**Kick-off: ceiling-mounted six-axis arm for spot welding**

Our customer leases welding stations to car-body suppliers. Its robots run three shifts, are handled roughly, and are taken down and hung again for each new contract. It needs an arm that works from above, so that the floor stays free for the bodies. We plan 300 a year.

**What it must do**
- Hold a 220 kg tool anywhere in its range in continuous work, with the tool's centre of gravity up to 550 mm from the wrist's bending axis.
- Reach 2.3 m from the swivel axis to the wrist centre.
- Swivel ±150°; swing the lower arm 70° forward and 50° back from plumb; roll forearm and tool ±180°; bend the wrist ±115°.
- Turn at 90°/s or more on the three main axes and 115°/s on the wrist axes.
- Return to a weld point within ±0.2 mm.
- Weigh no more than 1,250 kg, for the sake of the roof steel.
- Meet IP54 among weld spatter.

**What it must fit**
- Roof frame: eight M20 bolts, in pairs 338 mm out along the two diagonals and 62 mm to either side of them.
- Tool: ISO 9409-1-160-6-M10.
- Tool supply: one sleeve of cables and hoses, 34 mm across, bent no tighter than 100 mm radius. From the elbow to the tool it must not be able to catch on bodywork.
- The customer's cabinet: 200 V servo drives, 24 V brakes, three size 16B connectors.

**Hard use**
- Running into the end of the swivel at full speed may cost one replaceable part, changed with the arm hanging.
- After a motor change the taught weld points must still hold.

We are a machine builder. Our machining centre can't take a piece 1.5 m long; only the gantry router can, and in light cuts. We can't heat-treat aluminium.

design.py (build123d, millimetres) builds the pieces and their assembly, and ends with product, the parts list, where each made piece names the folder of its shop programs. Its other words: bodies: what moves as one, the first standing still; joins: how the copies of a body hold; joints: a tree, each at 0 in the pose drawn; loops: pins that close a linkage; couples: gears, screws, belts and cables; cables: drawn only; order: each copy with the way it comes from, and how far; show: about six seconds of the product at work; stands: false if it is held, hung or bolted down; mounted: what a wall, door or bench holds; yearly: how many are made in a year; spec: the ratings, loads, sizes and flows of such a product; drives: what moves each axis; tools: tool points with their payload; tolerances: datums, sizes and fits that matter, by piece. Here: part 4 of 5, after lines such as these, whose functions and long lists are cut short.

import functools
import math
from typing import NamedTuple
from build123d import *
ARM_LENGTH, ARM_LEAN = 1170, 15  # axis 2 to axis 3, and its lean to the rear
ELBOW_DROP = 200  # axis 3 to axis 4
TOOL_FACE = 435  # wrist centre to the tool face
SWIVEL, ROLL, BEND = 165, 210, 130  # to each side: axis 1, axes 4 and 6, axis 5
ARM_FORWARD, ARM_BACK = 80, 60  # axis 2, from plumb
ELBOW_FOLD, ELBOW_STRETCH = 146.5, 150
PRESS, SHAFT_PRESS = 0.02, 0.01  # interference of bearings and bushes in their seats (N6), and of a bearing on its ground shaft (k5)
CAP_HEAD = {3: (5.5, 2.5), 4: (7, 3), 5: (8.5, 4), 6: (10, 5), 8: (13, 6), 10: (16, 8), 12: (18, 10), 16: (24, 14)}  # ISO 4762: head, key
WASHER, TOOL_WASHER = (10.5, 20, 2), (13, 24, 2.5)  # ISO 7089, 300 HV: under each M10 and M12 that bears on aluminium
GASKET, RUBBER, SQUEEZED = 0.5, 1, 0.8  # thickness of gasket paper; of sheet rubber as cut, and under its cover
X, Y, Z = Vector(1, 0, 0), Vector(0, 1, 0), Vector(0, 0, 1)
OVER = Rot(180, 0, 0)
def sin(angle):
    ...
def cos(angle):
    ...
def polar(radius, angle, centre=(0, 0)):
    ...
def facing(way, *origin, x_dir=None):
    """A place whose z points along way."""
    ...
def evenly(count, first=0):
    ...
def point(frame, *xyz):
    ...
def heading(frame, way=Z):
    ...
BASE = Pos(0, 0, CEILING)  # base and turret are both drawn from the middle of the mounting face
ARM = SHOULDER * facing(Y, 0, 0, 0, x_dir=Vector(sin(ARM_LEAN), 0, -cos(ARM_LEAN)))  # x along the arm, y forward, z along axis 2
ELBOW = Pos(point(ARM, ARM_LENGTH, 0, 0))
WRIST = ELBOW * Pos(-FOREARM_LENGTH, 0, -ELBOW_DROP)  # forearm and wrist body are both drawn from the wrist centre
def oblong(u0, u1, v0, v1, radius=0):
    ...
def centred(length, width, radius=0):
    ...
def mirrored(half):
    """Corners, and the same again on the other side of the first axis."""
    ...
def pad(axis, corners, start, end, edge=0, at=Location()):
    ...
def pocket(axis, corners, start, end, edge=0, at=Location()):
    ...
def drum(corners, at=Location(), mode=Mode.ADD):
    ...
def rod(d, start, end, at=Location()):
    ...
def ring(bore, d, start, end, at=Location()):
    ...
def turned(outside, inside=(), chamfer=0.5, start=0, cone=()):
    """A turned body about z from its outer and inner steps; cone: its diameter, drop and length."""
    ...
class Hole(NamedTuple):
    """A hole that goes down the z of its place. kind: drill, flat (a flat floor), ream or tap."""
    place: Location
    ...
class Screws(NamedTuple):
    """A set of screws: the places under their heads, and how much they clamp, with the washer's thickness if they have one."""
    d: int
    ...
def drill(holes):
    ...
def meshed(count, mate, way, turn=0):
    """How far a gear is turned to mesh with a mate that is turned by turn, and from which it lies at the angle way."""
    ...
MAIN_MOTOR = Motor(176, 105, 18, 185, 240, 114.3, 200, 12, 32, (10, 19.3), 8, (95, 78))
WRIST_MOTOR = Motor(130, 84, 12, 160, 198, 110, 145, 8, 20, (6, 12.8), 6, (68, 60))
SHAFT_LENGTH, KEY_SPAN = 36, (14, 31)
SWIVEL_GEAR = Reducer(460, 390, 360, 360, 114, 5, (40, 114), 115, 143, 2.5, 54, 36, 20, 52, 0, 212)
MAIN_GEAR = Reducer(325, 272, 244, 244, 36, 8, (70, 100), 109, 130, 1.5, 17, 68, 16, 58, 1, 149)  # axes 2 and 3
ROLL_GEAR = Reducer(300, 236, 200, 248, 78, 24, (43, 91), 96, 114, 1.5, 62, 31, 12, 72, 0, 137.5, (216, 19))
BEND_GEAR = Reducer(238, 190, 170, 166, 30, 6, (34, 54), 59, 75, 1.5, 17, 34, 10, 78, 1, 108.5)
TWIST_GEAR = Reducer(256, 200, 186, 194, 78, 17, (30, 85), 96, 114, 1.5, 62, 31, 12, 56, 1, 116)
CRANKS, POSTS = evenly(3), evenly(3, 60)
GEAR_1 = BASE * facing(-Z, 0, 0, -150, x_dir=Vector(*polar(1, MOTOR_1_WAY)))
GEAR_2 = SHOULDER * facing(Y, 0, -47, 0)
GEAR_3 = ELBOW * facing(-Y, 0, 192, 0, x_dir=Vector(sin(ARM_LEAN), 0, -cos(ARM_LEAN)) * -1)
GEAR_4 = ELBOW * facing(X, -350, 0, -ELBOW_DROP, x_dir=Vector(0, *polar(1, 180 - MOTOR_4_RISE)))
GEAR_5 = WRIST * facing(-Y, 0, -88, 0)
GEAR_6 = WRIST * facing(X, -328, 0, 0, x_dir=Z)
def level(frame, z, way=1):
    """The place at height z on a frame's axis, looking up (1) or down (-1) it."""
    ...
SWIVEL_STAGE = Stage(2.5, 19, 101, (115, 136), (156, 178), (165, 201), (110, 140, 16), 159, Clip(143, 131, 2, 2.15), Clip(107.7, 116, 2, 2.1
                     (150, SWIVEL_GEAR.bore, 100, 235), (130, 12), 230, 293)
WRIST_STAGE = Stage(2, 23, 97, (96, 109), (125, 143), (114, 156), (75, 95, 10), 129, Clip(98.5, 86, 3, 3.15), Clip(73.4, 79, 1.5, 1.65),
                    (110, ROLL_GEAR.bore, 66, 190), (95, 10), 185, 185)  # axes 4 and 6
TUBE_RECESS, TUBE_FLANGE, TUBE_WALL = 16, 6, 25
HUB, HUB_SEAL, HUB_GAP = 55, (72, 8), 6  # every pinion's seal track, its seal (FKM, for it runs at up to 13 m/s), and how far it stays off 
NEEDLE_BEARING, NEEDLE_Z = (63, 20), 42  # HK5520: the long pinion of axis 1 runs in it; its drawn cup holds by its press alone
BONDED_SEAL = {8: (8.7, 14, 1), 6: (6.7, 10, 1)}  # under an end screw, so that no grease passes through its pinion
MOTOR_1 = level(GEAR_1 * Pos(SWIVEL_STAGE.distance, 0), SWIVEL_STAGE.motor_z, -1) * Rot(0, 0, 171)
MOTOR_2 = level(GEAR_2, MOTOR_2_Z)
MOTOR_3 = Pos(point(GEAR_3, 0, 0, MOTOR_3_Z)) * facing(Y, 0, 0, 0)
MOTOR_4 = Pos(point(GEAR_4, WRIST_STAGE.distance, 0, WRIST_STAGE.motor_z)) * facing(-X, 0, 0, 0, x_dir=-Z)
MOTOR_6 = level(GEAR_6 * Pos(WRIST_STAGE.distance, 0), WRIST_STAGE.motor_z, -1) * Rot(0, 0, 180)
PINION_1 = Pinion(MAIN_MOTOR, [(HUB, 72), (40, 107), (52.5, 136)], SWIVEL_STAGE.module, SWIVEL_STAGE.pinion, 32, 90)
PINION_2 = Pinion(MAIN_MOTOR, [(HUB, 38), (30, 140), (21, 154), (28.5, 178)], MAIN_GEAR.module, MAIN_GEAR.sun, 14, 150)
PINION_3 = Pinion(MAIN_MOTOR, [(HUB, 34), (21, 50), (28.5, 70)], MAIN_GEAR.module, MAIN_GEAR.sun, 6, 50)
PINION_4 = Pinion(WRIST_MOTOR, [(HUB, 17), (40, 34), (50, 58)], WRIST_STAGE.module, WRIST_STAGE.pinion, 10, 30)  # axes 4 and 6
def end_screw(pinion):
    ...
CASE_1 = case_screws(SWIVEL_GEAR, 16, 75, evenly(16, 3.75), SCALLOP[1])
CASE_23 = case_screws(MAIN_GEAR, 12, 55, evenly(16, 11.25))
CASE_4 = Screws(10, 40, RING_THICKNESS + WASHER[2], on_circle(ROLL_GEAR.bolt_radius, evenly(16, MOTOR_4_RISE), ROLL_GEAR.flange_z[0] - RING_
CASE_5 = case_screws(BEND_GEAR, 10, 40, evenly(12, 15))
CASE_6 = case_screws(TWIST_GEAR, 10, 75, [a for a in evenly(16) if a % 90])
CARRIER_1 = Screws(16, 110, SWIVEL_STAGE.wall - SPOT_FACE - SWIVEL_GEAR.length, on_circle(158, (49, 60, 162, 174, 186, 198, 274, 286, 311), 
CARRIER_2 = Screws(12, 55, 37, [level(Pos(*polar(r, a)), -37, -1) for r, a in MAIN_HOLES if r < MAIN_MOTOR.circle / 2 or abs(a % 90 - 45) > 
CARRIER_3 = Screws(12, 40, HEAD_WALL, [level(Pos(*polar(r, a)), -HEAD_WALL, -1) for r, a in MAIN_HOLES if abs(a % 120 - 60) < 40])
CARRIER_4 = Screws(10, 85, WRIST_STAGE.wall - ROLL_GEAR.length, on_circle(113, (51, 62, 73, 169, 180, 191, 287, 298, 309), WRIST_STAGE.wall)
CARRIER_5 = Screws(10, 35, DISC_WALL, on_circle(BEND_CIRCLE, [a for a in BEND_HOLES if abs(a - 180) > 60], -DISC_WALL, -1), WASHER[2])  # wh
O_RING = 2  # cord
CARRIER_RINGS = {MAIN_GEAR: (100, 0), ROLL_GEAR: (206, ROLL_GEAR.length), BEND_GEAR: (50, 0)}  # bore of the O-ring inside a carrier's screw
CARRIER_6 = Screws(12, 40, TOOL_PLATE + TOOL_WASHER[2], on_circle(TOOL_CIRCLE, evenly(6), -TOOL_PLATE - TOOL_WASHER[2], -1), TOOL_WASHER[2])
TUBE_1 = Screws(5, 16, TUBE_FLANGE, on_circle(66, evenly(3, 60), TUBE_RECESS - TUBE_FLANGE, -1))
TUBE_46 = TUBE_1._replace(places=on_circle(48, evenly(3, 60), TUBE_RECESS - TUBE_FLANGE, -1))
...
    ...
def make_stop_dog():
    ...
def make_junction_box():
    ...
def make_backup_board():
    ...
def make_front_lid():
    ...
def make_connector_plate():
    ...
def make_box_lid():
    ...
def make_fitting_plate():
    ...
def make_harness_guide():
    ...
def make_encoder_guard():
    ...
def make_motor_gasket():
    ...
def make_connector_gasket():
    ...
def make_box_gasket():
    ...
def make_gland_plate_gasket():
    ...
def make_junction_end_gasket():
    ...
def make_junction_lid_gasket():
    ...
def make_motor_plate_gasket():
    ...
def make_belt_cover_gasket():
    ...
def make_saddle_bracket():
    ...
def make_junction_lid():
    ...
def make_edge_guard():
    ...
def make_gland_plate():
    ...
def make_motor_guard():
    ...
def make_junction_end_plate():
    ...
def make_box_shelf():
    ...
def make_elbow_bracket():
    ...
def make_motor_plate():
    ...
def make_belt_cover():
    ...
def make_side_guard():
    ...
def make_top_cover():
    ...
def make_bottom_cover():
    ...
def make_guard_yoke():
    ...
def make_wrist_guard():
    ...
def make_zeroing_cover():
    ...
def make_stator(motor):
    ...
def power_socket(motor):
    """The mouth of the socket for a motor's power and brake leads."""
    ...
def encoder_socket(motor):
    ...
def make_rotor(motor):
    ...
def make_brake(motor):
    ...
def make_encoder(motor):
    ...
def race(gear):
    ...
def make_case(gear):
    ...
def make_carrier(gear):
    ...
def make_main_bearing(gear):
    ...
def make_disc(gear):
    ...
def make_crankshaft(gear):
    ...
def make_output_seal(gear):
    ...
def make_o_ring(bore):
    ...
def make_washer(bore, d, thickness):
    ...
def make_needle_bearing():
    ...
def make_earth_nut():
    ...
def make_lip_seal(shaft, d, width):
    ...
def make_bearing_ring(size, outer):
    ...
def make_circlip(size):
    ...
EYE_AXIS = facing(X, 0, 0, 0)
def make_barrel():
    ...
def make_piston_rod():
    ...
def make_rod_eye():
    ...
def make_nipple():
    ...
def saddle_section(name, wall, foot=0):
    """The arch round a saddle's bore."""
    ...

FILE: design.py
def make_saddle_liner(name):
    with BuildPart() as liner:
        pad("x", saddle_section(name, SADDLE_LINER), -SADDLE_BAND[1] / 2, SADDLE_BAND[1] / 2)
        add(rod(SADDLES[name], -SADDLE_BAND[1], SADDLE_BAND[1], facing(X, 0, 0, saddle_height(name))), mode=Mode.SUBTRACT)
    return liner.part


def make_belt():
    with BuildPart() as belt:
        pad("z", oblong(-PULLEY / 2 - 2, BELT_SPAN + PULLEY / 2 + 2, -PULLEY / 2 - 2, PULLEY / 2 + 2, PULLEY / 2 + 2), 0.1, BELT_WIDTH - 0.1)
        pocket("z", oblong(-PULLEY / 2, BELT_SPAN + PULLEY / 2, -PULLEY / 2, PULLEY / 2, PULLEY / 2), -1, BELT_WIDTH)
    return belt.part


def make_buffer():
    with BuildPart() as buffer:
        pad("z", oblong(-BUFFER[1] / 2, BUFFER[1] / 2, -BUFFER[2] / 2, BUFFER[2] / 2, 4), 0, BUFFER[0], edge=2)
        drill(BUFFER_SCREWS._replace(places=[Pos(0, 0, BUFFER_SCREWS.grip)]).sunk(BUFFER[0] - BUFFER_SCREWS.grip))
    return buffer.part


def make_screw(d, length):
    head, key = CAP_HEAD[d]
    with BuildPart() as screw:
        drum([(0, -length), (d / 2 - 0.6, -length), (d / 2, 0.6 - length), (d / 2, 0), (head / 2, 0), (head / 2, 0.9 * d), (head / 2 - 0.1 * d, d), (0, d)])
        pocket("z", [polar(key / 2 / cos(30), a) for a in evenly(6)], 0.45 * d, d)
    return screw.part


def countersink():
    """The head of the pulleys' end screw, under z = 0."""
    d, _, head = END_SCREW
    return [(d / 2, (d - head) / 2), (head / 2, 0)]


def make_end_screw():
    d, length, _ = END_SCREW
    with BuildPart() as screw:
        drum([(0, -length), (d / 2 - 0.6, -length), (d / 2, 0.6 - length), *countersink(), (0, 0)])
        pocket("z", [polar(2 / cos(30), a) for a in evenly(6)], -2.6, 0)
    return screw.part


def make_end_washer():
    with BuildPart() as washer:
        add(ring(*END_WASHER[:2], -END_WASHER[2], 0))
        drum([(0, countersink()[0][1]), *countersink(), (0, 0)], mode=Mode.SUBTRACT)
    return washer.part


def make_dowel(size):
    with BuildPart() as dowel:
        turned([size], chamfer=size[0] / 10)
    return dowel.part


def make_diamond_pin():
    """Its shoulder lies on z = 0, and its two lands look along y."""
    (head, height), (shank, length), (tip, angle) = DIAMOND_HEAD, DIAMOND_SHANK, DIAMOND_TIP
    radius, land = head / 2, DIAMOND_LAND / 2
    edge = math.sqrt(radius ** 2 - land ** 2)
    ridge = land + edge * sin(DIAMOND_FLANK) / cos(DIAMOND_FLANK)
    with BuildPart() as pin:
        drum([(0, 0), (radius, 0), (radius, height - tip), (radius - tip * sin(angle) / cos(angle), height), (0, height)])
        for side in (-1, 1):
            pocket("z", [(side * ridge, 0), *mirrored([(side * land, edge), (side * head, head)])], 0, height)
        drum([(0, -length), ((shank + SHAFT_PRESS) / 2, -length, -0.6), ((shank + SHAFT_PRESS) / 2, 0), (0, 0)])
    return pin.part


def make_thread_insert():
    with BuildPart() as insert:
        add(ring(10, TOOL_INSERT[0], -TOOL_INSERT[2], 0))
    return insert.part


def make_key():
    with BuildPart() as key:
        pad("z", key_outline(PARALLEL_KEY[0] - 0.02, PARALLEL_KEY[1] - 0.1), 0, PARALLEL_KEY[0])
    return key.part


def make_grease_plug():
    with BuildPart() as plug:
        turned([(PLUG[0], PLUG_PROUD)], chamfer=0.4, start=PLUG_PROUD - PLUG[2])
        pocket("z", [polar(2.5 / cos(30), a) for a in evenly(6)], PLUG_PROUD - 4, PLUG_PROUD)
    return plug.part


def make_lifting_eye():
    with BuildPart() as eye:
        turned([(EYE_THREAD[0], 0), (40, 12)], chamfer=1, start=-EYE_THREAD[1])
        add(Solid.make_torus(28, 8, Plane((0, 0, 38), z_dir=X)))
    return eye.part


def make_gland(thread, flats, bore):
    half = flats / 2
    with BuildPart() as gland:
        drum([(0, -thread[2]), (thread[0] / 2, -thread[2]), (thread[0] / 2, 0), (half - 3, 0), (half - 3, 14), (half, 14), (half, 35, 7), (0, 35)])
        pad("z", [polar(half / cos(30), a) for a in evenly(6)], 0, 7)
        pad("z", [polar((half + 0.2) / cos(30), a) for a in evenly(6)], 14, 25)
        add(rod(bore, -thread[2], 35), mode=Mode.SUBTRACT)
    return gland.part


def make_gland_seal(d, bore=0):
    with BuildPart() as seal:
        add(ring(bore, d, 16, 33))
    return seal.part


def make_blanking_plug():
    with BuildPart() as plug:
        drum([(0, -FITTING[2]), (FITTING[0] / 2, -FITTING[2], 1), (FITTING[0] / 2, 0), (12.5, 0), (12.5, 10, 4), (0, 10)])
        pocket("z", [polar(4 / cos(30), a) for a in evenly(6)], 4, 10)
    return plug.part


def make_socket(name):
    with BuildPart() as socket:
        pad("z", centred(*SOCKET[:2], 2), 0, SOCKET_SCREWS.grip)
        pad("z", centred(93, SOCKET[1] - 2, 4), SOCKET_SCREWS.grip, SOCKET[2])
        pad("z", centred(SOCKET_WINDOW[0] - 4, SOCKET_WINDOW[1] - 1, 2), -SOCKET_BACK, 0)
        pocket("z", centred(*SOCKET_WINDOW, 3), 12, SOCKET[2])
        add([rod(CODING_PIN, 12, SOCKET[2] - 1, Pos(u * CODING_SPAN[0] / 2, v * CODING_SPAN[1] / 2)) for u, v in SOCKET_CODES[name]])
        drill(SOCKET_SCREWS.clear())
    return socket.part


def make_signal_socket():
    with BuildPart() as socket:
        turned([(GLAND[0], 0), (SIGNAL_SOCKET[0], 8), (30, SIGNAL_SOCKET[1])], start=-GLAND[2])
        pad("z", [polar(SIGNAL_SOCKET[0] / 2 / cos(30) + 0.2, a) for a in evenly(6)], 0, 6)
    return socket.part


def make_standoff():
    with BuildPart() as standoff:
        add(ring(3, STANDOFF[0], 0, STANDOFF[1]))
    return standoff.part


def make_battery():
    with BuildPart() as battery:
        pad("z", oblong(-BOARD[0] / 2, BOARD[0] / 2, -BOARD[1] / 2, BOARD[1] / 2, 3), 0, BOARD[2])
        pad("x", oblong(-26, 26, 0, 20, 6), -27, 27)
        pad("z", centred(8, 6), 20, PACK_SOCKET)
        drill([Hole(Pos(*spot, BOARD[2]), 3.2, BOARD[2]) for spot in BOARD_HOLES])
    return battery.part


# ================================================================ where everything goes, in the order of assembly
PLACES, BODIES, JOINS = {}, {"base": []}, []


def copies(piece, body, *places):
    """Notes copies of a piece on a body, and gives their names."""
    first = len(PLACES.setdefault(piece, []))
    PLACES[piece] += places
    names = [f"{piece}-{first + k + 1}" for k in range(len(places))]
    BODIES.setdefault(body, []).extend(names)
    return names


def last(piece):
    return f"{piece}-{len(PLACES[piece])}"


def put(names, way=None, travel=60):
    return {"put": names, **({"from": [round(v, 6) for v in way], "travel": travel} if way else {})}


def by_way_of(step, *moves):
    """A step whose way in has several legs, given from its place outward."""
    return {"put": step["put"], "path": [list(move) for move in moves]}


def fit(piece, body, place, way=None, travel=60, into=None, how="press"):
    """One copy, brought in from way; into names the piece that it is joined to."""
    names = copies(piece, body, place)
    if into:
        JOINS.append([names[0], last(into), how])
    return put(names, way, travel)


def washers(screws, body):
    """Notes the washers of a set of screws, if it has any."""
    piece = {WASHER[2]: "Washer M10", TOOL_WASHER[2]: "Washer M12", EARTH_WASHER[2]: "Toothed washer"}.get(screws.washer)
    return copies(piece, body, *(p * Pos(0, 0, -screws.washer) for p in screws.places)) if piece else []


def drive_in(screws, body, piece=None):
    """Steps that put in a set of screws, those of one direction together."""
    ways, under = {}, washers(screws, body)
    for name, place in zip(copies(piece or screws.name, body, *screws.places), screws.places):
        ways.setdefault(tuple(round(v, 4) + 0.0 for v in heading(place)), []).append(name)
    return [put(under, heading(screws.places[0]), 10)] * bool(under) + [put(names, Vector(way), screws.length + 2) for way, names in ways.items()]


def slip_in(screws, frame, body):
    """Steps for screws on a circle that are brought to their holes from the side, each after its washer."""
    sets = ((washers(screws.at(frame), body), 2), (copies(screws.name, body, *screws.at(frame).places), screws.length + 2))
    return [{"put": [name], "path": [list(heading(frame * p) * lift), list(heading(frame, Vector(p.position.X, p.position.Y)))]} for names, lift in sets for name, p in zip(names, screws.places)]


def screw_in(piece, body, places, length):
    return drive_in(Screws(0, length, 0, places), body, piece)


def aside(name, steps, way, travel, **more):
    """What is built on the bench, and then brought in."""
    return [*(s for s in steps if "group" in s), {"group": name, "steps": [s for s in steps if "group" not in s]}, {**put(["@" + name], way, travel), **more}]


def covered(piece, body, place, way, screws, travel=40):
    return [fit(piece, body, place, way, travel), *drive_in(screws, body)]


def rubber(piece, body, face):
    """A rubber gasket on its face. It is drawn as cut, and so reaches into the face and the cover by what they squeeze it."""
    return fit(piece, body, level(face, (SQUEEZED - RUBBER) / 2), heading(face), 20)


def saddle(name, body, seat, travel=70):
    return [put(copies(name, body, seat) + copies(name + " liner", body, seat), heading(seat), travel), *drive_in(saddle_screws(name, seat), body)]


def dowel(body, place, into):
    return fit("Dowel", body, place * Pos(0, 0, -DOWEL[1] / 2), heading(place), 15, into)

def diamond_pin(body, frame, gear, part, into):
    place = frame * diamond_hole(gear, part, (gear, part) == DIAMOND_IN_LINK).place
    return fit("Diamond pin", body, place, heading(place), 15, into)


def stop_dowels(body, frame, places, into):
    return [fit("Stop dowel", body, frame * p * Pos(0, 0, -STOP_DOWEL[1] / 2), -heading(frame), 20, into) for p in places]


def circlip(piece, body, frame, z, travel, into):
    return fit(piece, body, level(frame, z + 0.05), heading(frame), travel, into, "snap")


def o_ring(piece, body, face, travel):
    return fit(piece, body, face * Pos(0, 0, -0.3 * O_RING), heading(face), travel)


def bearing(name, place, inner_body, outer_body, way, travel, shaft=None, seat=None):
    names = copies(name + " inner ring", inner_body, place) + copies(name + " outer ring", outer_body, place)
    JOINS.extend([ring_, mate, "press"] for ring_, mate in zip(names, (shaft, seat)) if mate)
    return put(names, way, travel)


REDUCERS = {"Swivel reducer": SWIVEL_GEAR, "Main reducer": MAIN_GEAR, "Roll reducer": ROLL_GEAR, "Bend reducer": BEND_GEAR, "Twist reducer": TWIST_GEAR}
MOTORS = {"Main motor": MAIN_MOTOR, "Wrist motor": WRIST_MOTOR}
O_RINGS = {**{f"{name} O-ring": gear.spigot + 4 for name, gear in REDUCERS.items()}, **{f"{name} carrier O-ring": CARRIER_RINGS[gear][0] for name, gear in REDUCERS.items() if gear in CARRIER_RINGS},
           "Swivel tube O-ring": SWIVEL_GEAR.bore + 4, "Wrist tube O-ring": ROLL_GEAR.bore + 4, "Housing O-ring": HOUSING_SPIGOT}
JOINTS, COUPLES, DRIVEN_BY = [], [], {}


def hinge(name, on, moves, frame, **more):
    JOINTS.append({"name": name, "type": "hinge", "on": on, "moves": moves, "at": list(frame.position), "axis": list(heading(frame)), **more})


def reducer(axis, name, frame, case_body, carrier_body, span, carrier_turns, sun_turn=0):
    """A reducer as it is bought, with its O-rings and diamond pins. It is the joint's bearing too."""
    gear, joint = REDUCERS[name], f"axis {axis}"
    inside = race(gear)
    hinge(joint, *((case_body, carrier_body) if carrier_turns else (carrier_body, case_body)), level(frame, gear.top / 2), range=span)
    parts = [*copies(name + " case", case_body, frame), *copies(name + " carrier", carrier_body, frame), *copies(name + " seal", case_body, frame),
             *copies(name + " bearing", case_body, *(level(frame, z) for z, _ in inside.bearings)), *copies(name + " disc", carrier_body, *(level(frame, z) for z, _ in inside.discs))]
    for k, angle in enumerate(CRANKS, 1):
        crank, place = f"crank {axis}.{k}", frame * Pos(*polar(gear.orbit, angle)) * Rot(0, 0, meshed(gear.planet, gear.sun, angle, sun_turn))
        parts += copies(name + " crankshaft", crank, place)
        hinge(crank, carrier_body, crank, level(place, gear.top / 2))
        COUPLES.append({"follows": crank, "drive": joint, "ratio": -gear.pins if carrier_turns else gear.pins, "between": [parts[-1], last(name + (" carrier" if carrier_turns else " bearing"))], "unit": True})
    mate = level(frame, gear.flange_z[gear.mate], 1 if gear.mate else -1)
    rings = [o_ring(name + " carrier O-ring", carrier_body, level(frame, CARRIER_RINGS[gear][1], 1 if gear is ROLL_GEAR else -1), 10)] if gear in CARRIER_RINGS else []
    plug = screw_in("Grease plug", case_body, [frame * CASE_PORTS[gear]], 10) if gear in CASE_PORTS else []
    pins = [diamond_pin(body, frame, gear, part, f"{name} {part}") for part, body in (("case", case_body), ("carrier", carrier_body)) if (gear, part) != DIAMOND_IN_LINK]
    return [put(parts), o_ring(name + " O-ring", case_body, mate, 130), *rings, *plug, *pins]


def sun_couple(axis, name, follower, sun, on_case, sign=1):
    """The sun gear follows the first planet; where it is carried by the case, the planets orbit round it."""
    gear = REDUCERS[name]
    COUPLES.append({"follows": follower, "drive": f"crank {axis}.1", "ratio": -sign * (gear.ratio + on_case) / gear.pins, "between": [sun, f"{name} crankshaft-{len(PLACES[name + ' crankshaft']) - 2}"]})


def hollow(axis, name, frame, body, stage, size, screws, lined=True):
    """The cable tube of a hollow reducer, and the centre gear that runs on it; lined: cables turn at its flange too."""
    wheel = f"centre gear {axis}"
    steps = [o_ring(f"{size} tube O-ring", body, level(frame, TUBE_RECESS, -1), 30), fit(f"{size} cable tube", body, frame * TUBE_END, -heading(frame), stage.tube[3]), *drive_in(screws.at(frame), body)]
    if lined:
        steps.append(fit(f"{size} wear bush", body, level(frame * TUBE_END, BUSH_SHANK, -1), -heading(frame), 50, f"{size} cable tube", "snap"))
    gear = [fit(f"{size} centre gear", wheel, level(frame, stage.sun_z[0])),
            *(bearing(f"{size} gear bearing", level(frame, stage.bearing_z + k * stage.bearing[2]), body, wheel, heading(frame), 60, last(f"{size} cable tube"), last(f"{size} centre gear")) for k in (0, 1)),
            circlip(f"{size} circlip", wheel, frame, stage.clip_z, 20, f"{size} centre gear")]
    hinge(wheel, body, wheel, level(frame, stage.bearing_z + stage.bearing[2]))
    sun_couple(axis, name, wheel, last(f"{size} centre gear"), False)
    return [*steps, *aside(wheel, gear, heading(frame), 130), circlip(f"{size} tube circlip", body, frame, stage.clip_z, 50, f"{size} cable tube")]


def servo(axis, name, frame, body, turn=0):
    """A motor as it is bought."""
    rotor = f"rotor {axis}"
    parts = [*copies(name + " stator", body, frame), *copies(name + " rotor", rotor, frame * Rot(0, 0, turn)), *copies(name + " brake", body, frame), *copies(name + " encoder", body, frame)]
    hinge(rotor, body, rotor, level(frame, -MOTORS[name].body / 2))
    DRIVEN_BY[axis] = parts[:2]
    return put(parts)


def geared_motor(axis, frame, body, housing, piece, pinion, screws, gear_frame, tooth_way):
    """Seal, gasket, and the motor with its pinion; one of its teeth points at the angle tooth_way on the reducer."""
    main, back = pinion.motor is MAIN_MOTOR, -heading(frame)
    tooth = heading(frame.inverse() * gear_frame, Vector(*polar(1, tooth_way)))
    turn = math.degrees(math.atan2(tooth.Y, tooth.X))
    hub = level(frame, HUB_GAP) * Rot(0, 0, turn)
    steps = [fit("Pinion seal", body, level(frame, HUB_GAP + 2), back, 30, housing)] + ([fit("Motor gasket", body, frame, back, 150)] if main else [])
    screw = end_screw(pinion).at(hub)
    bench = [servo(axis, "Main motor" if main else "Wrist motor", frame, body, turn), fit(piece, f"rotor {axis}", hub, -back, 40),
             fit(f"Bonded seal M{screw.d}", f"rotor {axis}", screw.places[0], -back, 40), *drive_in(end_screw(pinion).at(level(hub, BONDED_SEAL[screw.d][2])), f"rotor {axis}")]
    return steps + aside(f"motor {axis}", bench, back, pinion.steps[-1][1] + 20) + drive_in(screws, body)


def tube_seal(size, body, housing, gear_frame, stage):
    """Its lip faces the grease."""
    return fit(f"{size} tube seal", body, level(gear_frame, stage.wall - TUBE_WALL + stage.tube_seal[1], -1), -heading(gear_frame), 100, housing)


def wear_bush(size, body, gear_frame, stage):
    return fit(f"{size} wear bush", body, level(gear_frame, stage.tube[3] - BUSH_SHANK), heading(gear_frame), 40, f"{size} cable tube", "snap")


def offset_motor(axis, frame, body, housing, size, gear_frame, stage, screws, ratio=1):
    piece, pinion = ("Swivel pinion", PINION_1) if stage is SWIVEL_STAGE else ("Wrist pinion", PINION_4)
    steps = geared_motor(axis, frame, body, housing, piece, pinion, screws, gear_frame, meshed(stage.pinion, stage.wheel, 0))
    COUPLES.append({"follows": f"rotor {axis}", "drive": f"centre gear {axis}", "ratio": ratio * stage.wheel / stage.pinion, "between": [last(piece), last(f"{size} centre gear")]})
    return steps


def stop(place):
    block = [fit("Stop block", "lower arm", place), *stop_dowels("lower arm", place, STOP_DOWELS, "Stop block"),
             *(fit("Buffer", "lower arm", place * p, heading(place * p), 20) for p in BUFFER_PLACES), *drive_in(BUFFER_SCREWS.at(place), "lower arm")]
    return aside(last("Stop block").lower(), block, heading(place), 60) + drive_in(STOP_SCREWS.at(place), "lower arm")


def guide(body, place):
    return [*covered("Harness guide", body, place, heading(place), GUIDE_SCREWS.at(place)), *saddle("Trunk saddle", body, place * GUIDE_SADDLE)]


def gland(body, place, pieces=("Cable gland", "Gland blind seal")):
    return put([name for piece in pieces for name in copies(piece, body, place)], heading(place), 15)


def pinned(body, place):
    return covered("Balancer pin", body, place * PIN_TIP, Y, PIN_SCREWS.at(place), 140) + screw_in("Grease nipple", body, [place * PIN_TIP * PIN_HEAD], 8)


def eye_bearing(axis, body, fork_body, eye):
    """What goes into an eye of the balancer before it enters its fork."""
    half, seat = EYE_WIDTH / 2, EYE_BEARING[2] / 2
    return [bearing("Balancer bearing", level(axis, -seat), fork_body, body, Y, 50, seat=last(eye)), circlip("Balancer circlip", body, axis, seat, 25, eye),
            fit("Balancer seal", body, level(axis, half, -1), Y, 15, eye), fit("Balancer seal", body, level(axis, EYE_SEAL[2] - half, -1), -Y, 15, eye),
            fit("Balancer collar", fork_body, level(axis, -seat - COLLAR), -Y, 25)]


def side_box(place, piece):
    lid = [fit("Box lid", "base", place), *(fit("Standoff", "base", place * Pos(*s, -LID - SQUEEZED), Z, 15, "Box lid") for s in BOARD_HOLES), *covered(piece, "base", place * ON_STANDOFFS, Z, BOARD_SCREWS.at(place))]
    return [rubber("Box gasket", "base", place * OVER), *aside(piece.lower(), lid, -Z, 60), *drive_in(BOX_LID_SCREWS.at(place), "base")]


def base_and_turret():
    return [
        fit("Base", "base", BASE), *screw_in("Lifting eye", "base", EYES, EYE_THREAD[1]),
        *covered("Stop pin", "base", STOP_1, -Z, STOP_PIN_SCREWS.at(STOP_1), 90), fit("Stop sleeve", "base", level(STOP_1, STOP_CLIP_Z - STOP_SLEEVE[2]), -Z, 50, "Stop pin"),
        circlip("Stop circlip", "base", STOP_1, STOP_CLIP_Z, 10, "Stop pin"),
        *aside("reducer 1", reducer(1, "Swivel reducer", GEAR_1, "base", "turret", [-SWIVEL, SWIVEL], True) + hollow(1, "Swivel reducer", GEAR_1, "turret", SWIVEL_STAGE, "Swivel", TUBE_1), -Z, 120),
        *drive_in(CASE_1.at(GEAR_1), "base"),
        *aside("turret", [fit("Turret", "turret", BASE), tube_seal("Swivel", "turret", "Turret", GEAR_1, SWIVEL_STAGE), fit("Needle bearing", "turret", level(MOTOR_1, NEEDLE_Z), -Z, 70, "Turret"),
                          *aside("stop dog", [fit("Stop dog", "turret", DOG), *stop_dowels("turret", DOG, DOG_DOWELS, "Stop dog")], Z, 40), *drive_in(DOG_SCREWS, "turret"),
                          *screw_in("Grease plug", "turret", TURRET_PLUGS, PORT_2_WELL[1] + 10)], -Z, 200),
        *drive_in(CARRIER_1.at(GEAR_1), "turret"), fit("Tube plug", "turret", level(GEAR_1, TUBE_PLUG_Z), -Z, 70, "Swivel cable tube"), by_way_of(wear_bush("Swivel", "turret", GEAR_1, SWIVEL_STAGE), -Z * 80, Y * 400),
        *offset_motor(1, MOTOR_1, "turret", "Turret", "Swivel", GEAR_1, SWIVEL_STAGE, MOTOR_SCREWS[0])]


def lower_arm():
    spring = [put(copies("Balancer barrel", "balancer barrel", BALANCER) + copies("Balancer rod", "balancer rod", BALANCER)),
              *eye_bearing(BALANCER * EYE_AXIS, "balancer barrel", "lower arm", "Balancer barrel")]
    eye = [fit("Balancer rod eye", "balancer rod", level(BALANCER, BALANCER_LENGTH)), *eye_bearing(level(BALANCER, BALANCER_LENGTH) * EYE_AXIS, "balancer rod", "turret", "Balancer rod eye")]
    arm = [fit("Lower arm", "lower arm", ARM),
           *aside("reducer 2", reducer(2, "Main reducer", GEAR_2, "lower arm", "turret", [ARM_LEAN - ARM_BACK, ARM_LEAN + ARM_FORWARD], False), -Y, 80), *drive_in(CASE_23.at(GEAR_2), "lower arm"),
           *stop(STOP_2), *stop(STOP_3), *screw_in("Grease plug", "lower arm", ARM_PLUGS, 10),
           *aside("balancer", spring, heading(BALANCER), 1050), *pinned("lower arm", BARREL_PIN)]
    drawn_in = {"Balancer rod-1": list(heading(BALANCER) * -60)}  # with the gas let off, the rod is pushed in and then screwed into its eye
    steps = [*aside("lower arm", arm, Y, 400), *drive_in(CARRIER_2.at(GEAR_2), "turret"), *aside("rod eye", eye, heading(BALANCER).cross(-Y) * -1, 200, aside=drawn_in), *pinned("turret", ROD_PIN),
             *geared_motor(2, MOTOR_2, "turret", "Turret", "Shoulder input gear", PINION_2, MOTOR_SCREWS[1], GEAR_2, 0),
             *covered("Encoder guard", "turret", MOTOR_2, X, ENCODER_GUARD_SCREWS.at(MOTOR_2), 70)]
    sun_couple(2, "Main reducer", "rotor 2", last("Shoulder input gear"), False)
    return steps


def elbow():
    bench = [fit("Elbow housing", "elbow", ELBOW), diamond_pin("elbow", GEAR_4, *DIAMOND_IN_LINK, "Elbow housing"), tube_seal("Wrist", "elbow", "Elbow housing", GEAR_4, WRIST_STAGE),
             *aside("reducer 3", reducer(3, "Main reducer", GEAR_3, "elbow", "lower arm", [ARM_LEAN + ARM_FORWARD - ELBOW_FOLD, ARM_LEAN - ARM_BACK + ELBOW_STRETCH], False), Y, 80), *drive_in(CASE_23.at(GEAR_3), "elbow"),
             *aside("reducer 4", reducer(4, "Roll reducer", GEAR_4, "forearm", "elbow", [-ROLL, ROLL], False) + hollow(4, "Roll reducer", GEAR_4, "elbow", WRIST_STAGE, "Wrist", TUBE_46), -X, 140),
             *drive_in(CARRIER_4.at(GEAR_4), "elbow"), *screw_in("Grease plug", "elbow", ELBOW_PLUGS, 10)]
    steps = [*aside("elbow", bench, -Y, 300), *drive_in(CARRIER_3.at(GEAR_3), "lower arm"),
             *offset_motor(4, MOTOR_4, "elbow", "Elbow housing", "Wrist", GEAR_4, WRIST_STAGE, MOTOR_4_SCREWS),
             wear_bush("Wrist", "elbow", GEAR_4, WRIST_STAGE),
             *geared_motor(3, MOTOR_3, "elbow", "Elbow housing", "Elbow input gear", PINION_3, MOTOR_SCREWS[2], GEAR_3, 0)]
    sun_couple(3, "Main reducer", "rotor 3", last("Elbow input gear"), True, -1)
    return steps


def forearm_and_wrist():
    forearm = [fit("Forearm", "forearm", WRIST), *aside("reducer 5", reducer(5, "Bend reducer", GEAR_5, "forearm", "wrist", [-BEND, BEND], True), Y, 80), *drive_in(CASE_5.at(GEAR_5), "forearm"),
               *screw_in("Grease plug", "forearm", FOREARM_PLUGS, 10)]
    steps = [*aside("forearm", forearm, -X, 120), *slip_in(CASE_4, GEAR_4, "forearm")]
    wrist = [fit("Wrist body", "wrist", WRIST), tube_seal("Wrist", "wrist", "Wrist body", GEAR_6, WRIST_STAGE), *screw_in("Grease plug", "wrist", WRIST_PLUGS, 10),
             bearing("Support bearing", level(SUPPORT, SUPPORT_Z), "forearm", "wrist", Y, 30, "Support pin-1", "Wrist body-1"),
             *aside("reducer 6", reducer(6, "Twist reducer", GEAR_6, "wrist", "flange", [-ROLL, ROLL], True) + hollow(6, "Twist reducer", GEAR_6, "flange", WRIST_STAGE, "Wrist", TUBE_46, False), -X, 140),
             *drive_in(CASE_6.at(GEAR_6), "wrist"), wear_bush("Wrist", "flange", GEAR_6, WRIST_STAGE)]
    cheek = [fit("Support cheek", "forearm", WRIST), *(dowel("forearm", p, "Support cheek") for p in CHEEK_DOWELS), *covered("Edge guard", "forearm", WRIST, X, EDGE_SCREWS)]
    steps += [*aside("wrist", wrist, Y, 320), *drive_in(CARRIER_5.at(GEAR_5), "wrist")]
    *motor, screws = offset_motor(6, MOTOR_6, "wrist", "Wrist body", "Wrist", GEAR_6, WRIST_STAGE, MOTOR_6_SCREWS, (TWIST_GEAR.ratio + 1) / TWIST_GEAR.ratio)
    return [*steps, *motor, by_way_of(screws, X * (WRIST_MOTOR.length + 40), Z * 250), *aside("cheek", cheek, Y, 100), *drive_in(CHEEK_SCREWS, "forearm"),
            *covered("Support pin", "forearm", SUPPORT, Y, SUPPORT_SCREWS.at(SUPPORT), 60), fit("Support liner", "forearm", level(SUPPORT, LINER_SHANK - SUPPORT_SCREWS.grip, -1), Y, 60, "Support pin", "snap"),
            fit("Tool flange", "flange", TOOL, -X, 30), *slip_in(CARRIER_6, GEAR_6, "flange"), *screw_in("Thread insert", "flange", [TOOL * p for p in TOOL_THREADS], TOOL_INSERT[2])]


def harness():
    """The harness is wired to the connector plate and clamped to it on the bench. It is drawn through the arm as the plate goes in, and each saddle is then closed on it."""
    stud = level(EARTH_SCREW.places[0], -PANEL, -1)
    plate = [fit("Connector plate", "base", BASE), *drive_in(EARTH_SCREW, "base"), fit("Toothed washer", "base", stud, -X, 15), fit("Earth nut", "base", level(stud, EARTH_WASHER[2]), -X, 15),
             gland("base", BASE_GLAND, ("Bundle gland", "Bundle gland seal")), *(step for piece, place in zip(SOCKET_CODES, SOCKETS) for step in covered(piece, "base", place, X, SOCKET_SCREWS.at(place), 20)),
             *covered("Saddle bracket", "base", BASE, -X, SADDLE_BRACKET_SCREWS), *saddle("Harness saddle", "base", BASE_SADDLE)]
    *bench, way_in = aside("connector plate", plate, X, 0)
    return [*drive_in(BASE_EARTH_SCREW, "base"), rubber("Connector gasket", "base", BASE * facing(X, BASE_REAR, 0, 0)), *bench, by_way_of(way_in, X * 14, -Z * 12, X * 120), *drive_in(CONNECTOR_SCREWS, "base"),
            *saddle("Turret saddle", "turret", TURRET_SADDLE, 40), *guide("turret", TURRET_GUIDE), *(step for place in ARM_GUIDES for step in guide("lower arm", place)),
            *covered("Elbow bracket", "elbow", ELBOW, Y, BRACKET_SCREWS), *saddle("Trunk saddle", "elbow", ELBOW_SADDLE),
            *saddle("Forearm saddle", "forearm", FOREARM_SADDLE, 320), *saddle("Wrist saddle", "wrist", WRIST_SADDLE, 40)]


def pulley(body, place, shaft, shaft_end):
    """It goes on at 250 C, and slides onto its shaft without force."""
    washer = level(shaft_end, END_WASHER[2])
    return [fit("Pulley", body, place, -Y, 40, shaft), fit("End washer", body, washer, -Y, 20), *screw_in("End screw", body, [washer], END_SCREW[1])]

def belt_drive():
    shaft, belt_z = level(GEAR_5, INPUT_SHAFT_Z), (MOTOR_5.inverse() * level(GEAR_5, PULLEY_Z)).position.Z
    housing = [fit("Input housing", "forearm", GEAR_5), fit("Input seal", "forearm", level(GEAR_5, SEAL_END, -1), Y, 10, "Input housing"),
               fit("Input shaft", "input shaft 5", shaft, Y, 70), circlip("Input circlip", "input shaft 5", GEAR_5, INPUT_CLIP_Z[0], 45, "Input shaft"),
               bearing("Input bearing", level(GEAR_5, INPUT_BEARING_Z), "input shaft 5", "forearm", -Y, 45, "Input shaft-1", "Input housing-1"),
               circlip("Housing circlip", "forearm", GEAR_5, HOUSING_CLIP_Z, 25, "Input housing"), circlip("Input circlip", "input shaft 5", GEAR_5, INPUT_CLIP_Z[1], 25, "Input shaft"),
               fit("Parallel key", "input shaft 5", shaft * KEY_SEAT, heading(shaft * KEY_SEAT), 10),
               *pulley("input shaft 5", level(GEAR_5, PULLEY_Z + PULLEY_LENGTH, -1), "Input shaft", shaft * INPUT_THREAD.place)]
    hinge("input shaft 5", "forearm", "input shaft 5", level(GEAR_5, INPUT_BEARING_Z + INPUT_BEARING[2] / 2))
    sun_couple(5, "Bend reducer", "input shaft 5", "Input shaft-1", True)
    motor = [servo(5, "Wrist motor", MOTOR_5 * Rot(0, 0, MOTOR_5_TURN), "forearm", -MOTOR_5_TURN), *covered("Motor plate", "forearm", MOTOR_5, -Y, MOTOR_5_SCREWS),
             *pulley("rotor 5", level(MOTOR_5, belt_z), "Wrist motor rotor", level(MOTOR_5, SHAFT_LENGTH))]
    COUPLES.append({"follows": "rotor 5", "drive": "input shaft 5", "between": ["Pulley-2", "Pulley-1"], "belt": "Toothed belt-1"})
    return [o_ring("Housing O-ring", "forearm", level(GEAR_5, HOUSING_Z), 40), *aside("input 5", housing, -Y, 80), *drive_in(HOUSING_SCREWS.at(GEAR_5), "forearm"),
            fit("Motor plate gasket", "forearm", level(MOTOR_5, -GASKET), -Y, 60), *aside("motor 5", motor, -Y, 260),
            put(copies("Wide washer", "forearm", *(MOTOR_5 * Pos(*spot, MOTOR_PLATE_THICKNESS) for spot in MOTOR_PLATE_SPOTS)), -Y, 40), *drive_in(MOTOR_PLATE_SCREWS.at(MOTOR_5), "forearm"),
            # The belt is endless: it is slipped over the pulleys with the motor slid in, and the plate is then drawn back and clamped
            {**fit("Toothed belt", "forearm", level(BELT_LINE, belt_z + PULLEY_FLANGE[1])), "in_place": "wound"},
            fit("Belt cover gasket", "forearm", WRIST * facing(-Y, 0, BELT_FACE, 0), -Y, 20), *covered("Belt cover", "forearm", WRIST, -Y, COVER_SCREWS)]


def covers():
    lids = [("Junction lid", "Junction lid gasket", JUNCTION * JUNCTION_TOP, JUNCTION_LID_SCREWS), *(("Junction end plate", "Junction end gasket", JUNCTION * end, END_SCREWS) for end in JUNCTION_ENDS)]
    junction = [fit("Junction box", "elbow", JUNCTION), gland("elbow", JUNCTION * JUNCTION_GLAND), *screw_in("Signal socket", "elbow", [JUNCTION * JUNCTION_PORT], GLAND[2]),
                *(step for lid, seal, face, screws in lids for step in (rubber(seal, "elbow", face), *covered(lid, "elbow", face, heading(face), screws.at(face)))),
                *covered("Box shelf", "elbow", ELBOW, heading(JUNCTION, -X), JUNCTION_SCREWS)]
    return [
        *covered("Front lid", "base", BASE, -Z, FRONT_LID_SCREWS), *side_box(BASE * SIDE_BOXES[0], "Battery pack"), *side_box(BASE * SIDE_BOXES[1], "Backup board"),
        *covered("Fitting plate", "turret", BASE, -Y, FITTING_PLATE_SCREWS), *screw_in("Blanking plug", "turret", FITTINGS, 12), *drive_in(FITTING_EARTH_SCREW, "turret"),
        rubber("Gland plate gasket", "elbow", ELBOW * facing(-Y, 0, ELBOW_BOX_Y[0], 0)), *covered("Gland plate", "elbow", ELBOW, -Y, GLAND_PLATE_SCREWS), *(gland("elbow", p) for p in ELBOW_GLANDS),
        *covered("Motor guard", "elbow", ELBOW, -Y, MOTOR_GUARD_SCREWS, 130), *aside("junction box", junction, -Z, 60), *drive_in(KEEL_SCREWS, "elbow"),
        *covered("Side guard", "forearm", WRIST, Y, SIDE_GUARD_SCREWS, 160), *covered("Top cover", "wrist", WRIST, Z, TOP_COVER_SCREWS, 70), *covered("Bottom cover", "wrist", WRIST, -Z, BOTTOM_COVER_SCREWS),
        *covered("Guard yoke", "wrist", WRIST, Y, YOKE_SCREWS), *covered("Wrist guard", "wrist", WRIST, Y, WRIST_GUARD_SCREWS, 120), *drive_in(FLAP_SCREWS, "wrist"),
        *(step for body, place in zip(("forearm", "wrist"), ZEROING_5) for step in covered("Zeroing cover", body, place, -Y, ZEROING_COVER_SCREWS.at(place), 15))]


ORDER = base_and_turret() + lower_arm() + elbow() + forearm_and_wrist() + harness() + belt_drive() + covers()
hinge("balancer swing", "lower arm", "balancer barrel", BALANCER * EYE_AXIS, range=[-24, 12])
JOINTS.append({"name": "balancer stroke", "type": "slide", "on": "balancer barrel", "moves": "balancer rod", "at": list(point(BALANCER, 0, 0, BARREL[1])), "axis": list(heading(BALANCER)),
               "range": [BARREL_BORE[1] - PISTON[0], BARREL_BORE[2] - PISTON[1]]})


# ================================================================ cables
BUNDLE, BUNDLE_BEND = 34, 102  # the tool's three welding cores of 11, two water hoses of 12 and an air hose of 8, in one sleeve


def course(body, frame, *spots):
    return [(body, point(frame, *spot)) for spot in spots]


def plugged(body, socket, lead):
    """The straight run into a socket."""
    return course(body, socket, (0, 0, lead), (0, 0, 0))


def clamped(name, body, seat, spot, before, after):
    """The straight run through a saddle, at a spot in its bore."""
    return course(body, seat, *((x, spot[0], saddle_height(name) + spot[1]) for x in (before, after)))


LOOP = 490  # how far out the harness hangs free beside axis 2: the slack for its whole range
LAY = -15  # from the turret on, the cables wind round the trunk by this angle from corner to corner
TRUNK = [*clamped("Harness saddle", "base", BASE_SADDLE, (0, 0), 37, 12), *course("base", BASE, (0, 0, -TRUNK_DEPTH)),
         *course("turret", BASE, (0, 0, -480), (GUIDE_1[0], 140, -GUIDE_1[2] - GUIDE_HEIGHT), (GUIDE_1[0], LOOP, -GUIDE_1[2] - GUIDE_HEIGHT), (120, LOOP, -780)),
         *(corner for place, xs in zip(ARM_GUIDES, ((-255, -40, 70), (-70, 200))) for corner in course("lower arm", place, *((x, 0, GUIDE_HEIGHT) for x in xs))),
         *clamped("Trunk saddle", "elbow", ELBOW_SADDLE, (0, 0), -60, 145), *course("elbow", ELBOW, (115, 135, -295), (105, 0, -ELBOW_DROP), (-150, 0, -ELBOW_DROP)),
         *course("forearm", WRIST, (680, 0, 0))]
# Between their saddles the motors' leads twist by 200 degrees a metre at most: over 0.85 m at axis 1, 1.1 m at axis 4 and 0.8 m at axis 5.
# The tool's bundle is held by the elbow's saddle and next by the gun, 2.2 m on. Between them it turns freely in the bushes and the
# liner, so each of axes 4, 5 and 6 twists it by 95 degrees a metre at most, and all three at their ends by 250
CROSSING, PAST_MOTOR_5 = 208, 58  # how far out the cables run under the side guard, before they turn into the support pin; and inside the forearm
BUNDLE_DROP = 6  # the bundle lies off the pin's middle, to leave room for the leads of motor 6


def through_support(x, z):
    """Out of the forearm's side, under its guard and along axis 5, at a place in the pin's bore."""
    return course("forearm", WRIST, (397 - x / 2, PAST_MOTOR_5 - x, z), (271 - x / 2, CROSSING - x, z), (x, CROSSING - x, z))


TO_THE_TOOL = [*course("forearm", WRIST, (510, PAST_MOTOR_5, -BUNDLE_DROP)), *through_support(0, -BUNDLE_DROP), *course("wrist", WRIST, (0, 0, -BUNDLE_DROP), (-130, 0, 0)),
               *course("flange", WRIST, (-TOOL_FACE + 20, 0, 0), (-TOOL_FACE, 0, 0))]


def beside(corners, *spots):
    """The line of a cable that is tied into the trunk up to a corner. spots: its place in the base's saddle and, where the leads of motors 1 and 2 have left, in the others."""
    heads = [(b - a).normalized() for (_, a), (_, b) in zip(TRUNK, TRUNK[1:])]
    axes, line = [Y, Z], []
    for k, ((body, middle), before, after) in enumerate(zip(TRUNK[:corners], heads[:1] + heads, heads + heads[-1:])):
        axes = [axis - before * (axis.dot(before + after) / before.dot(before + after)) for axis in axes]
        u, v, _ = Vector(spots[k > 3]).rotate(Axis.Z, LAY * max(k - 4, 0))
        line.append((body, middle + axes[0] * u + axes[1] * v))
        axes = [axis - after * axis.dot(after) for axis in axes]
    return line


def down_the_turret(spot, in_saddle, *onward):
    return beside(3, spot) + course("turret", BASE, (-spot[1], spot[0], -420)) + clamped("Turret saddle", "turret", TURRET_SADDLE, in_saddle, -45, 105) + course("turret", BASE, *onward)


def into_the_forearm(spots, in_saddle):
    return beside(len(TRUNK), *spots) + clamped("Forearm saddle", "forearm", FOREARM_SADDLE, in_saddle, 45, -35)


def into_the_wrist(x, z, in_saddle, *loop):
    return through_support(x, z) + course("wrist", WRIST, (x, -45, z)) + clamped("Wrist saddle", "wrist", WRIST_SADDLE, in_saddle, -45, 65) + course("wrist", WRIST, *loop)


def cable(d, finish, line):
    """A cable along a line of corners, which it rounds; it bends as gently as the trunk where there is room."""
    heads = [(b - a).normalized() for (_, a), (_, b) in zip(line, line[1:])]
    turns = [0, *(math.tan(math.radians(a.get_angle(b)) / 2) for a, b in zip(heads, heads[1:])), 0]
    room = [((b - a).length - 1) / max(p + q, 0.01) for (_, a), (_, b), p, q in zip(line, line[1:], turns, turns[1:])]
    through = [(*line[0], heads[0])]
    for (body, spot), before, after, turn, *radii in zip(line[1:], heads, heads[1:], turns[1:], room, room[1:]):
        leg, parts = min(BUNDLE_BEND, *radii) * turn, math.ceil(before.get_angle(after) / 33)
        arc = turn > 0.03 and Edge.make_tangent_arc(spot - before * leg, before, spot + after * leg)
        through += [(body, arc @ (k / parts), arc % (k / parts)) for k in range(parts + 1)] if arc else [(body, spot, after)]
    return {"d": d, "finish": finish, "through": [[body, [round(v, 1) for v in spot], [round(v, 3) for v in way]] for body, spot, way in [*through, (*line[-1], heads[-1])]]}


def from_socket(socket, x, y, lead):
    """From a contact at the back of one of the base's sockets."""
    return course("base", SOCKETS[socket], (x, y, -SOCKET_BACK), (x, y, -lead))


def motor_cables(motor, frame, body, contacts, power, encoder):
    """contacts: in the power socket, and in the encoders'; power and encoder: the line from the base's duct to near the motor."""
    socket, d = (0, 14) if motor is MAIN_MOTOR else (1, 11)
    return [cable(d, "black rubber", from_socket(socket, *contacts[0], 34) + power + plugged(body, frame * power_socket(motor), 4 * d)),
            cable(7, "dark grey rubber", from_socket(2, *contacts[1], 34) + encoder + plugged(body, frame * encoder_socket(motor), 28))]


BACKUP_PLUG, BASE_EARTH = BASE * SIDE_BOXES[1] * ON_STANDOFFS, BASE_EARTH_SCREW.places[0]
CABLES = [
    *motor_cables(MAIN_MOTOR, MOTOR_1, "turret", ((5, -8), (34, 10)), down_the_turret((-21, -2), (6, 3), (-70, -115, -790)) + course("turret", MOTOR_1, (100, 145, -120)),
                  down_the_turret((-23, 9), (-3, 9), (-5, -80, -710))),
    *motor_cables(MAIN_MOTOR, MOTOR_2, "turret", ((19, 6), (34, 0)), down_the_turret((-12, 9), (-4, -6), (-150, -160, -765)), down_the_turret((-17, 18), (-9, 5), (-95, -120, -745), (-185, -245, -720))),
    *motor_cables(MAIN_MOTOR, MOTOR_3, "elbow", ((32, -4), (34, -10)), beside(15, (11, 18), (7, 17)) + course("elbow", ELBOW, (130, 0, -210)),
                  beside(15, (0, 24), (-3, 22)) + course("elbow", ELBOW, (125, -40, -220))),
    *motor_cables(WRIST_MOTOR, MOTOR_4, "elbow", ((30, 8), (17, 10)), beside(15, (0, 13), (-10, 17)) + course("elbow", ELBOW, (120, -5, -225)),
                  beside(16, (7, 8), (10, 7)) + course("elbow", ELBOW, (55, -35, -180))),
    *motor_cables(WRIST_MOTOR, MOTOR_5 * Rot(0, 0, MOTOR_5_TURN), "forearm", ((19, 8), (25, 10)), into_the_forearm(((22, 8), (19, 6)), (5.5, 0)),
                  into_the_forearm(((13, 5), (15, -2)), (0, 7)) + course("forearm", WRIST, (450, 35, 85), (525, 22, 85), (525, 22, 16))),
    *motor_cables(WRIST_MOTOR, MOTOR_6, "wrist", ((8, 8), (6, 10)), into_the_forearm(((23, -4), (17, -10)), (-5.5, 0)) + into_the_wrist(0, 17, (-3.5, 0), (175, -35, -35), (150, -20, 71)),
                  into_the_forearm(((20, -13), (12, -18)), (0, -7)) + into_the_wrist(-9, 13, (5.5, 0), (185, -15, -45), (150, 70, 110))),
    cable(9, "grey rubber", from_socket(2, 12, 0, 34) + beside(15, (-8, 22), (-18, 11)) + course("elbow", ELBOW, (125, 90, -310)) + plugged("elbow", JUNCTION * JUNCTION_PORT * Pos(0, 0, SIGNAL_SOCKET[1]), 50)),
    cable(BUNDLE, "grey rubber", course("base", BASE_GLAND, (0, 0, 35), (0, 0, -20)) + beside(len(TRUNK), (1, -11), (-5, -7)) + TO_THE_TOOL),
    cable(5, "#7fb519 rubber", from_socket(0, -33, 0, 35) + course("base", BASE_EARTH, (40, 0, 2), (5, 0, 2))),
    cable(5, "#7fb519 rubber", course("base", BASE_EARTH, (0, -5, 2), (0, -16, 14)) + course("base", EARTH_SCREW.places[0], (0, 0, -35), (0, 0, -EARTH_SCREW.length))),
    cable(4, "red rubber", course("base", BASE * SIDE_BOXES[0] * ON_STANDOFFS, (0, 0, PACK_SOCKET)) + course("base", BASE * SIDE_BOXES[0], (0, 0, 52), (0, 110, 52))
          + course("base", BASE, (385, -70, -112), (385, 70, -112)) + course("base", BASE * SIDE_BOXES[1], (0, -100, 52), (*BOARD_PLUGS[0], 52)) + course("base", BACKUP_PLUG, (*BOARD_PLUGS[0], 10))),
    cable(4, "red rubber", course("base", BACKUP_PLUG, (*BOARD_PLUGS[1], 10)) + course("base", BASE * SIDE_BOXES[1], (*BOARD_PLUGS[1], 60), (12, -98, 45)) + from_socket(2, -10, 0, 30)[::-1])]

if __name__ == "__main__":
    def every(piece, shape):
        return [place * shape for place in PLACES[piece]]

    assembly = Compound(children=[
        *every("Base", make_base()),  # Base
        *every("Turret", make_turret()),  # Turret
        *every("Lower arm", make_lower_arm()),  # Lower arm
        *every("Elbow housing", make_elbow_housing()),  # Elbow housing
        *every("Forearm", make_forearm()),  # Forearm
        *every("Wrist body", make_wrist_body()),  # Wrist body
        *every("Support cheek", make_support_cheek()),  # Support cheek
        *every("Tool flange", make_tool_flange()),  # Tool flange
        *every("Input housing", make_input_housing()),  # Input housing
        *every("Junction box", make_junction_box()),  # Junction box
        *every("Swivel pinion", make_swivel_pinion()),  # Swivel pinion
        *every("Shoulder input gear", make_shoulder_input_gear()),  # Shoulder input gear
        *every("Elbow input gear", make_elbow_input_gear()),  # Elbow input gear
        *every("Wrist pinion", make_wrist_pinion()),  # Wrist pinion
        *every("Swivel centre gear", make_swivel_centre_gear()),  # Swivel centre gear
        *every("Wrist centre gear", make_wrist_centre_gear()),  # Wrist centre gear
        *every("Input shaft", make_input_shaft()),  # Input shaft
        *every("Swivel cable tube", make_swivel_tube()),  # Swivel cable tube
        *every("Wrist cable tube", make_wrist_tube()),  # Wrist cable tube
        *every("Pulley", make_pulley()),  # Pulley
        *every("Balancer pin", make_balancer_pin()),  # Balancer pin
        *every("Support pin", make_support_pin()),  # Support pin
        *every("Stop pin", make_stop_pin()),  # Stop pin
        *every("Stop dog", make_stop_dog()),  # Stop dog
        *every("Stop block", make_stop_block()),  # Stop block
        *every("Backup board", make_backup_board()),  # Backup board
        *every("Swivel wear bush", make_swivel_wear_bush()),  # Swivel wear bush
        *every("Wrist wear bush", make_wrist_wear_bush()),  # Wrist wear bush
        *every("Support liner", make_support_liner()),  # Support liner
        *every("Front lid", make_front_lid()),  # Front lid
        *every("Top cover", make_top_cover()),  # Top cover
        *every("Bottom cover", make_bottom_cover()),  # Bottom cover
        *every("Motor guard", make_motor_guard()),  # Motor guard
        *every("Side guard", make_side_guard()),  # Side guard
        *every("Guard yoke", make_guard_yoke()),  # Guard yoke
        *every("Wrist guard", make_wrist_guard()),  # Wrist guard
        *every("Box lid", make_box_lid()),  # Box lid
        *every("Encoder guard", make_encoder_guard()),  # Encoder guard
        *every("Motor plate", make_motor_plate()),  # Motor plate
        *every("Motor gasket", make_motor_gasket()),  # Motor gasket
        *every("Connector gasket", make_connector_gasket()),  # Connector gasket
        *every("Box gasket", make_box_gasket()),  # Box gasket
        *every("Gland plate gasket", make_gland_plate_gasket()),  # Gland plate gasket
        *every("Junction end gasket", make_junction_end_gasket()),  # Junction end gasket
        *every("Junction lid gasket", make_junction_lid_gasket()),  # Junction lid gasket
        *every("Motor plate gasket", make_motor_plate_gasket()),  # Motor plate gasket
        *every("Belt cover gasket", make_belt_cover_gasket()),  # Belt cover gasket
        *every("Saddle bracket", make_saddle_bracket()),  # Saddle bracket
        *every("Junction lid", make_junction_lid()),  # Junction lid
        *every("Edge guard", make_edge_guard()),  # Edge guard
        *every("Connector plate", make_connector_plate()),  # Connector plate
        *every("Fitting plate", make_fitting_plate()),  # Fitting plate
        *every("Gland plate", make_gland_plate()),  # Gland plate
        *every("Harness guide", make_harness_guide()),  # Harness guide
        *every("Elbow bracket", make_elbow_bracket()),  # Elbow bracket
        *every("Box shelf", make_box_shelf()),  # Box shelf
        *every("Belt cover", make_belt_cover()),  # Belt cover
        *every("Junction end plate", make_junction_end_plate()),  # Junction end plate
        *every("Zeroing cover", make_zeroing_cover()),  # Zeroing cover
        *every("Swivel reducer case", make_case(SWIVEL_GEAR)),  # Swivel reducer case
        *every("Swivel reducer carrier", make_carrier(SWIVEL_GEAR)),  # Swivel reducer carrier
        *every("Swivel reducer bearing", make_main_bearing(SWIVEL_GEAR)),  # Swivel reducer bearing
        *every("Swivel reducer disc", make_disc(SWIVEL_GEAR)),  # Swivel reducer disc
        *every("Swivel reducer crankshaft", make_crankshaft(SWIVEL_GEAR)),  # Swivel reducer crankshaft
        *every("Swivel reducer seal", make_output_seal(SWIVEL_GEAR)),  # Swivel reducer seal
        *every("Main reducer case", make_case(MAIN_GEAR)),  # Main reducer case
        *every("Main reducer carrier", make_carrier(MAIN_GEAR)),  # Main reducer carrier
        *every("Main reducer bearing", make_main_bearing(MAIN_GEAR)),  # Main reducer bearing
        *every("Main reducer disc", make_disc(MAIN_GEAR)),  # Main reducer disc
        *every("Main reducer crankshaft", make_crankshaft(MAIN_GEAR)),  # Main reducer crankshaft
        *every("Main reducer seal", make_output_seal(MAIN_GEAR)),  # Main reducer seal
        *every("Roll reducer case", make_case(ROLL_GEAR)),  # Roll reducer case
        *every("Roll reducer carrier", make_carrier(ROLL_GEAR)),  # Roll reducer carrier
        *every("Roll reducer bearing", make_main_bearing(ROLL_GEAR)),  # Roll reducer bearing
        *every("Roll reducer disc", make_disc(ROLL_GEAR)),  # Roll reducer disc
        *every("Roll reducer crankshaft", make_crankshaft(ROLL_GEAR)),  # Roll reducer crankshaft
        *every("Roll reducer seal", make_output_seal(ROLL_GEAR)),  # Roll reducer seal
        *every("Bend reducer case", make_case(BEND_GEAR)),  # Bend reducer case
        *every("Bend reducer carrier", make_carrier(BEND_GEAR)),  # Bend reducer carrier
        *every("Bend reducer bearing", make_main_bearing(BEND_GEAR)),  # Bend reducer bearing
        *every("Bend reducer disc", make_disc(BEND_GEAR)),  # Bend reducer disc
        *every("Bend reducer crankshaft", make_crankshaft(BEND_GEAR)),  # Bend reducer crankshaft
        *every("Bend reducer seal", make_output_seal(BEND_GEAR)),  # Bend reducer seal
        *every("Twist reducer case", make_case(TWIST_GEAR)),  # Twist reducer case
        *every("Twist reducer carrier", make_carrier(TWIST_GEAR)),  # Twist reducer carrier
        *every("Twist reducer bearing", make_main_bearing(TWIST_GEAR)),  # Twist reducer bearing
        *every("Twist reducer disc", make_disc(TWIST_GEAR)),  # Twist reducer disc
        *every("Twist reducer crankshaft", make_crankshaft(TWIST_GEAR)),  # Twist reducer crankshaft
        *every("Twist reducer seal", make_output_seal(TWIST_GEAR)),  # Twist reducer seal
        *every("Main motor stator", make_stator(MAIN_MOTOR)),  # Main motor stator
        *every("Main motor rotor", make_rotor(MAIN_MOTOR)),  # Main motor rotor
        *every("Main motor brake", make_brake(MAIN_MOTOR)),  # Main motor brake
        *every("Main motor encoder", make_encoder(MAIN_MOTOR)),  # Main motor encoder
        *every("Wrist motor stator", make_stator(WRIST_MOTOR)),  # Wrist motor stator
        *every("Wrist motor rotor", make_rotor(WRIST_MOTOR)),  # Wrist motor rotor
        *every("Wrist motor brake", make_brake(WRIST_MOTOR)),  # Wrist motor brake
        *every("Wrist motor encoder", make_encoder(WRIST_MOTOR)),  # Wrist motor encoder
        *every("Swivel gear bearing inner ring", make_bearing_ring(SWIVEL_STAGE.bearing, False)),  # Swivel gear bearing inner ring
        *every("Swivel gear bearing outer ring", make_bearing_ring(SWIVEL_STAGE.bearing, True)),  # Swivel gear bearing outer ring
        *every("Wrist gear bearing inner ring", make_bearing_ring(WRIST_STAGE.bearing, False)),  # Wrist gear bearing inner ring
        *every("Wrist gear bearing outer ring", make_bearing_ring(WRIST_STAGE.bearing, True)),  # Wrist gear bearing outer ring
        *every("Input bearing inner ring", make_bearing_ring(INPUT_BEARING, False)),  # Input bearing inner ring
        *every("Input bearing outer ring", make_bearing_ring(INPUT_BEARING, True)),  # Input bearing outer ring
        *every("Support bearing inner ring", make_bearing_ring(SUPPORT_BEARING, False)),  # Support bearing inner ring
        *every("Support bearing outer ring", make_bearing_ring(SUPPORT_BEARING, True)),  # Support bearing outer ring
        *every("Balancer bearing inner ring", make_bearing_ring(EYE_BEARING, False)),  # Balancer bearing inner ring
        *every("Balancer bearing outer ring", make_bearing_ring(EYE_BEARING, True)),  # Balancer bearing outer ring
        *every("Needle bearing", make_needle_bearing()),  # Needle bearing
        *every("Swivel reducer O-ring", make_o_ring(O_RINGS["Swivel reducer O-ring"])),  # Swivel reducer O-ring
        *every("Main reducer O-ring", make_o_ring(O_RINGS["Main reducer O-ring"])),  # Main reducer O-ring
        *every("Roll reducer O-ring", make_o_ring(O_RINGS["Roll reducer O-ring"])),  # Roll reducer O-ring
        *every("Bend reducer O-ring", make_o_ring(O_RINGS["Bend reducer O-ring"])),  # Bend reducer O-ring
        *every("Twist reducer O-ring", make_o_ring(O_RINGS["Twist reducer O-ring"])),  # Twist reducer O-ring
        *every("Main reducer carrier O-ring", make_o_ring(O_RINGS["Main reducer carrier O-ring"])),  # Main reducer carrier O-ring
        *every("Roll reducer carrier O-ring", make_o_ring(O_RINGS["Roll reducer carrier O-ring"])),  # Roll reducer carrier O-ring
        *every("Bend reducer carrier O-ring", make_o_ring(O_RINGS["Bend reducer carrier O-ring"])),  # Bend reducer carrier O-ring
        *every("Swivel tube O-ring", make_o_ring(O_RINGS["Swivel tube O-ring"])),  # Swivel tube O-ring
        *every("Wrist tube O-ring", make_o_ring(O_RINGS["Wrist tube O-ring"])),  # Wrist tube O-ring
        *every("Housing O-ring", make_o_ring(O_RINGS["Housing O-ring"])),  # Housing O-ring
        *every("Bonded seal M8", make_washer(*BONDED_SEAL[8])),  # Bonded seal M8
        *every("Bonded seal M6", make_washer(*BONDED_SEAL[6])),  # Bonded seal M6
        *every("Wide washer", make_washer(*WIDE_WASHER)),  # Wide washer

        *every("Washer M10", make_washer(*WASHER)),  # Washer M10
        *every("Washer M12", make_washer(*TOOL_WASHER)),  # Washer M12
        *every("End washer", make_end_washer()),  # End washer
        *every("Toothed washer", make_washer(*EARTH_WASHER)),  # Toothed washer
        *every("Earth nut", make_earth_nut()),  # Earth nut
        *every("Balancer barrel", make_barrel()),  # Balancer barrel
        *every("Balancer rod", make_piston_rod()),  # Balancer rod
        *every("Balancer rod eye", make_rod_eye()),  # Balancer rod eye
        *every("Balancer collar", make_washer(PIN, PIN_TRACK, COLLAR)),  # Balancer collar
        *every("Balancer seal", make_lip_seal(*EYE_SEAL)),  # Balancer seal
        *every("Grease nipple", make_nipple()),  # Grease nipple
        *every("Balancer circlip", make_circlip(EYE_CLIP)),  # Balancer circlip
        *every("Swivel circlip", make_circlip(SWIVEL_STAGE.clip)),  # Swivel circlip
        *every("Wrist circlip", make_circlip(WRIST_STAGE.clip)),  # Wrist circlip
        *every("Swivel tube circlip", make_circlip(SWIVEL_STAGE.tube_clip)),  # Swivel tube circlip
        *every("Wrist tube circlip", make_circlip(WRIST_STAGE.tube_clip)),  # Wrist tube circlip
        *every("Input circlip", make_circlip(INPUT_CLIP)),  # Input circlip
        *every("Housing circlip", make_circlip(HOUSING_CLIP)),  # Housing circlip
        *every("Stop circlip", make_circlip(STOP_CLIP)),  # Stop circlip
        *every("Input seal", make_lip_seal(*INPUT_SEAL)),  # Input seal
        *every("Pinion seal", make_lip_seal(HUB, *HUB_SEAL)),  # Pinion seal
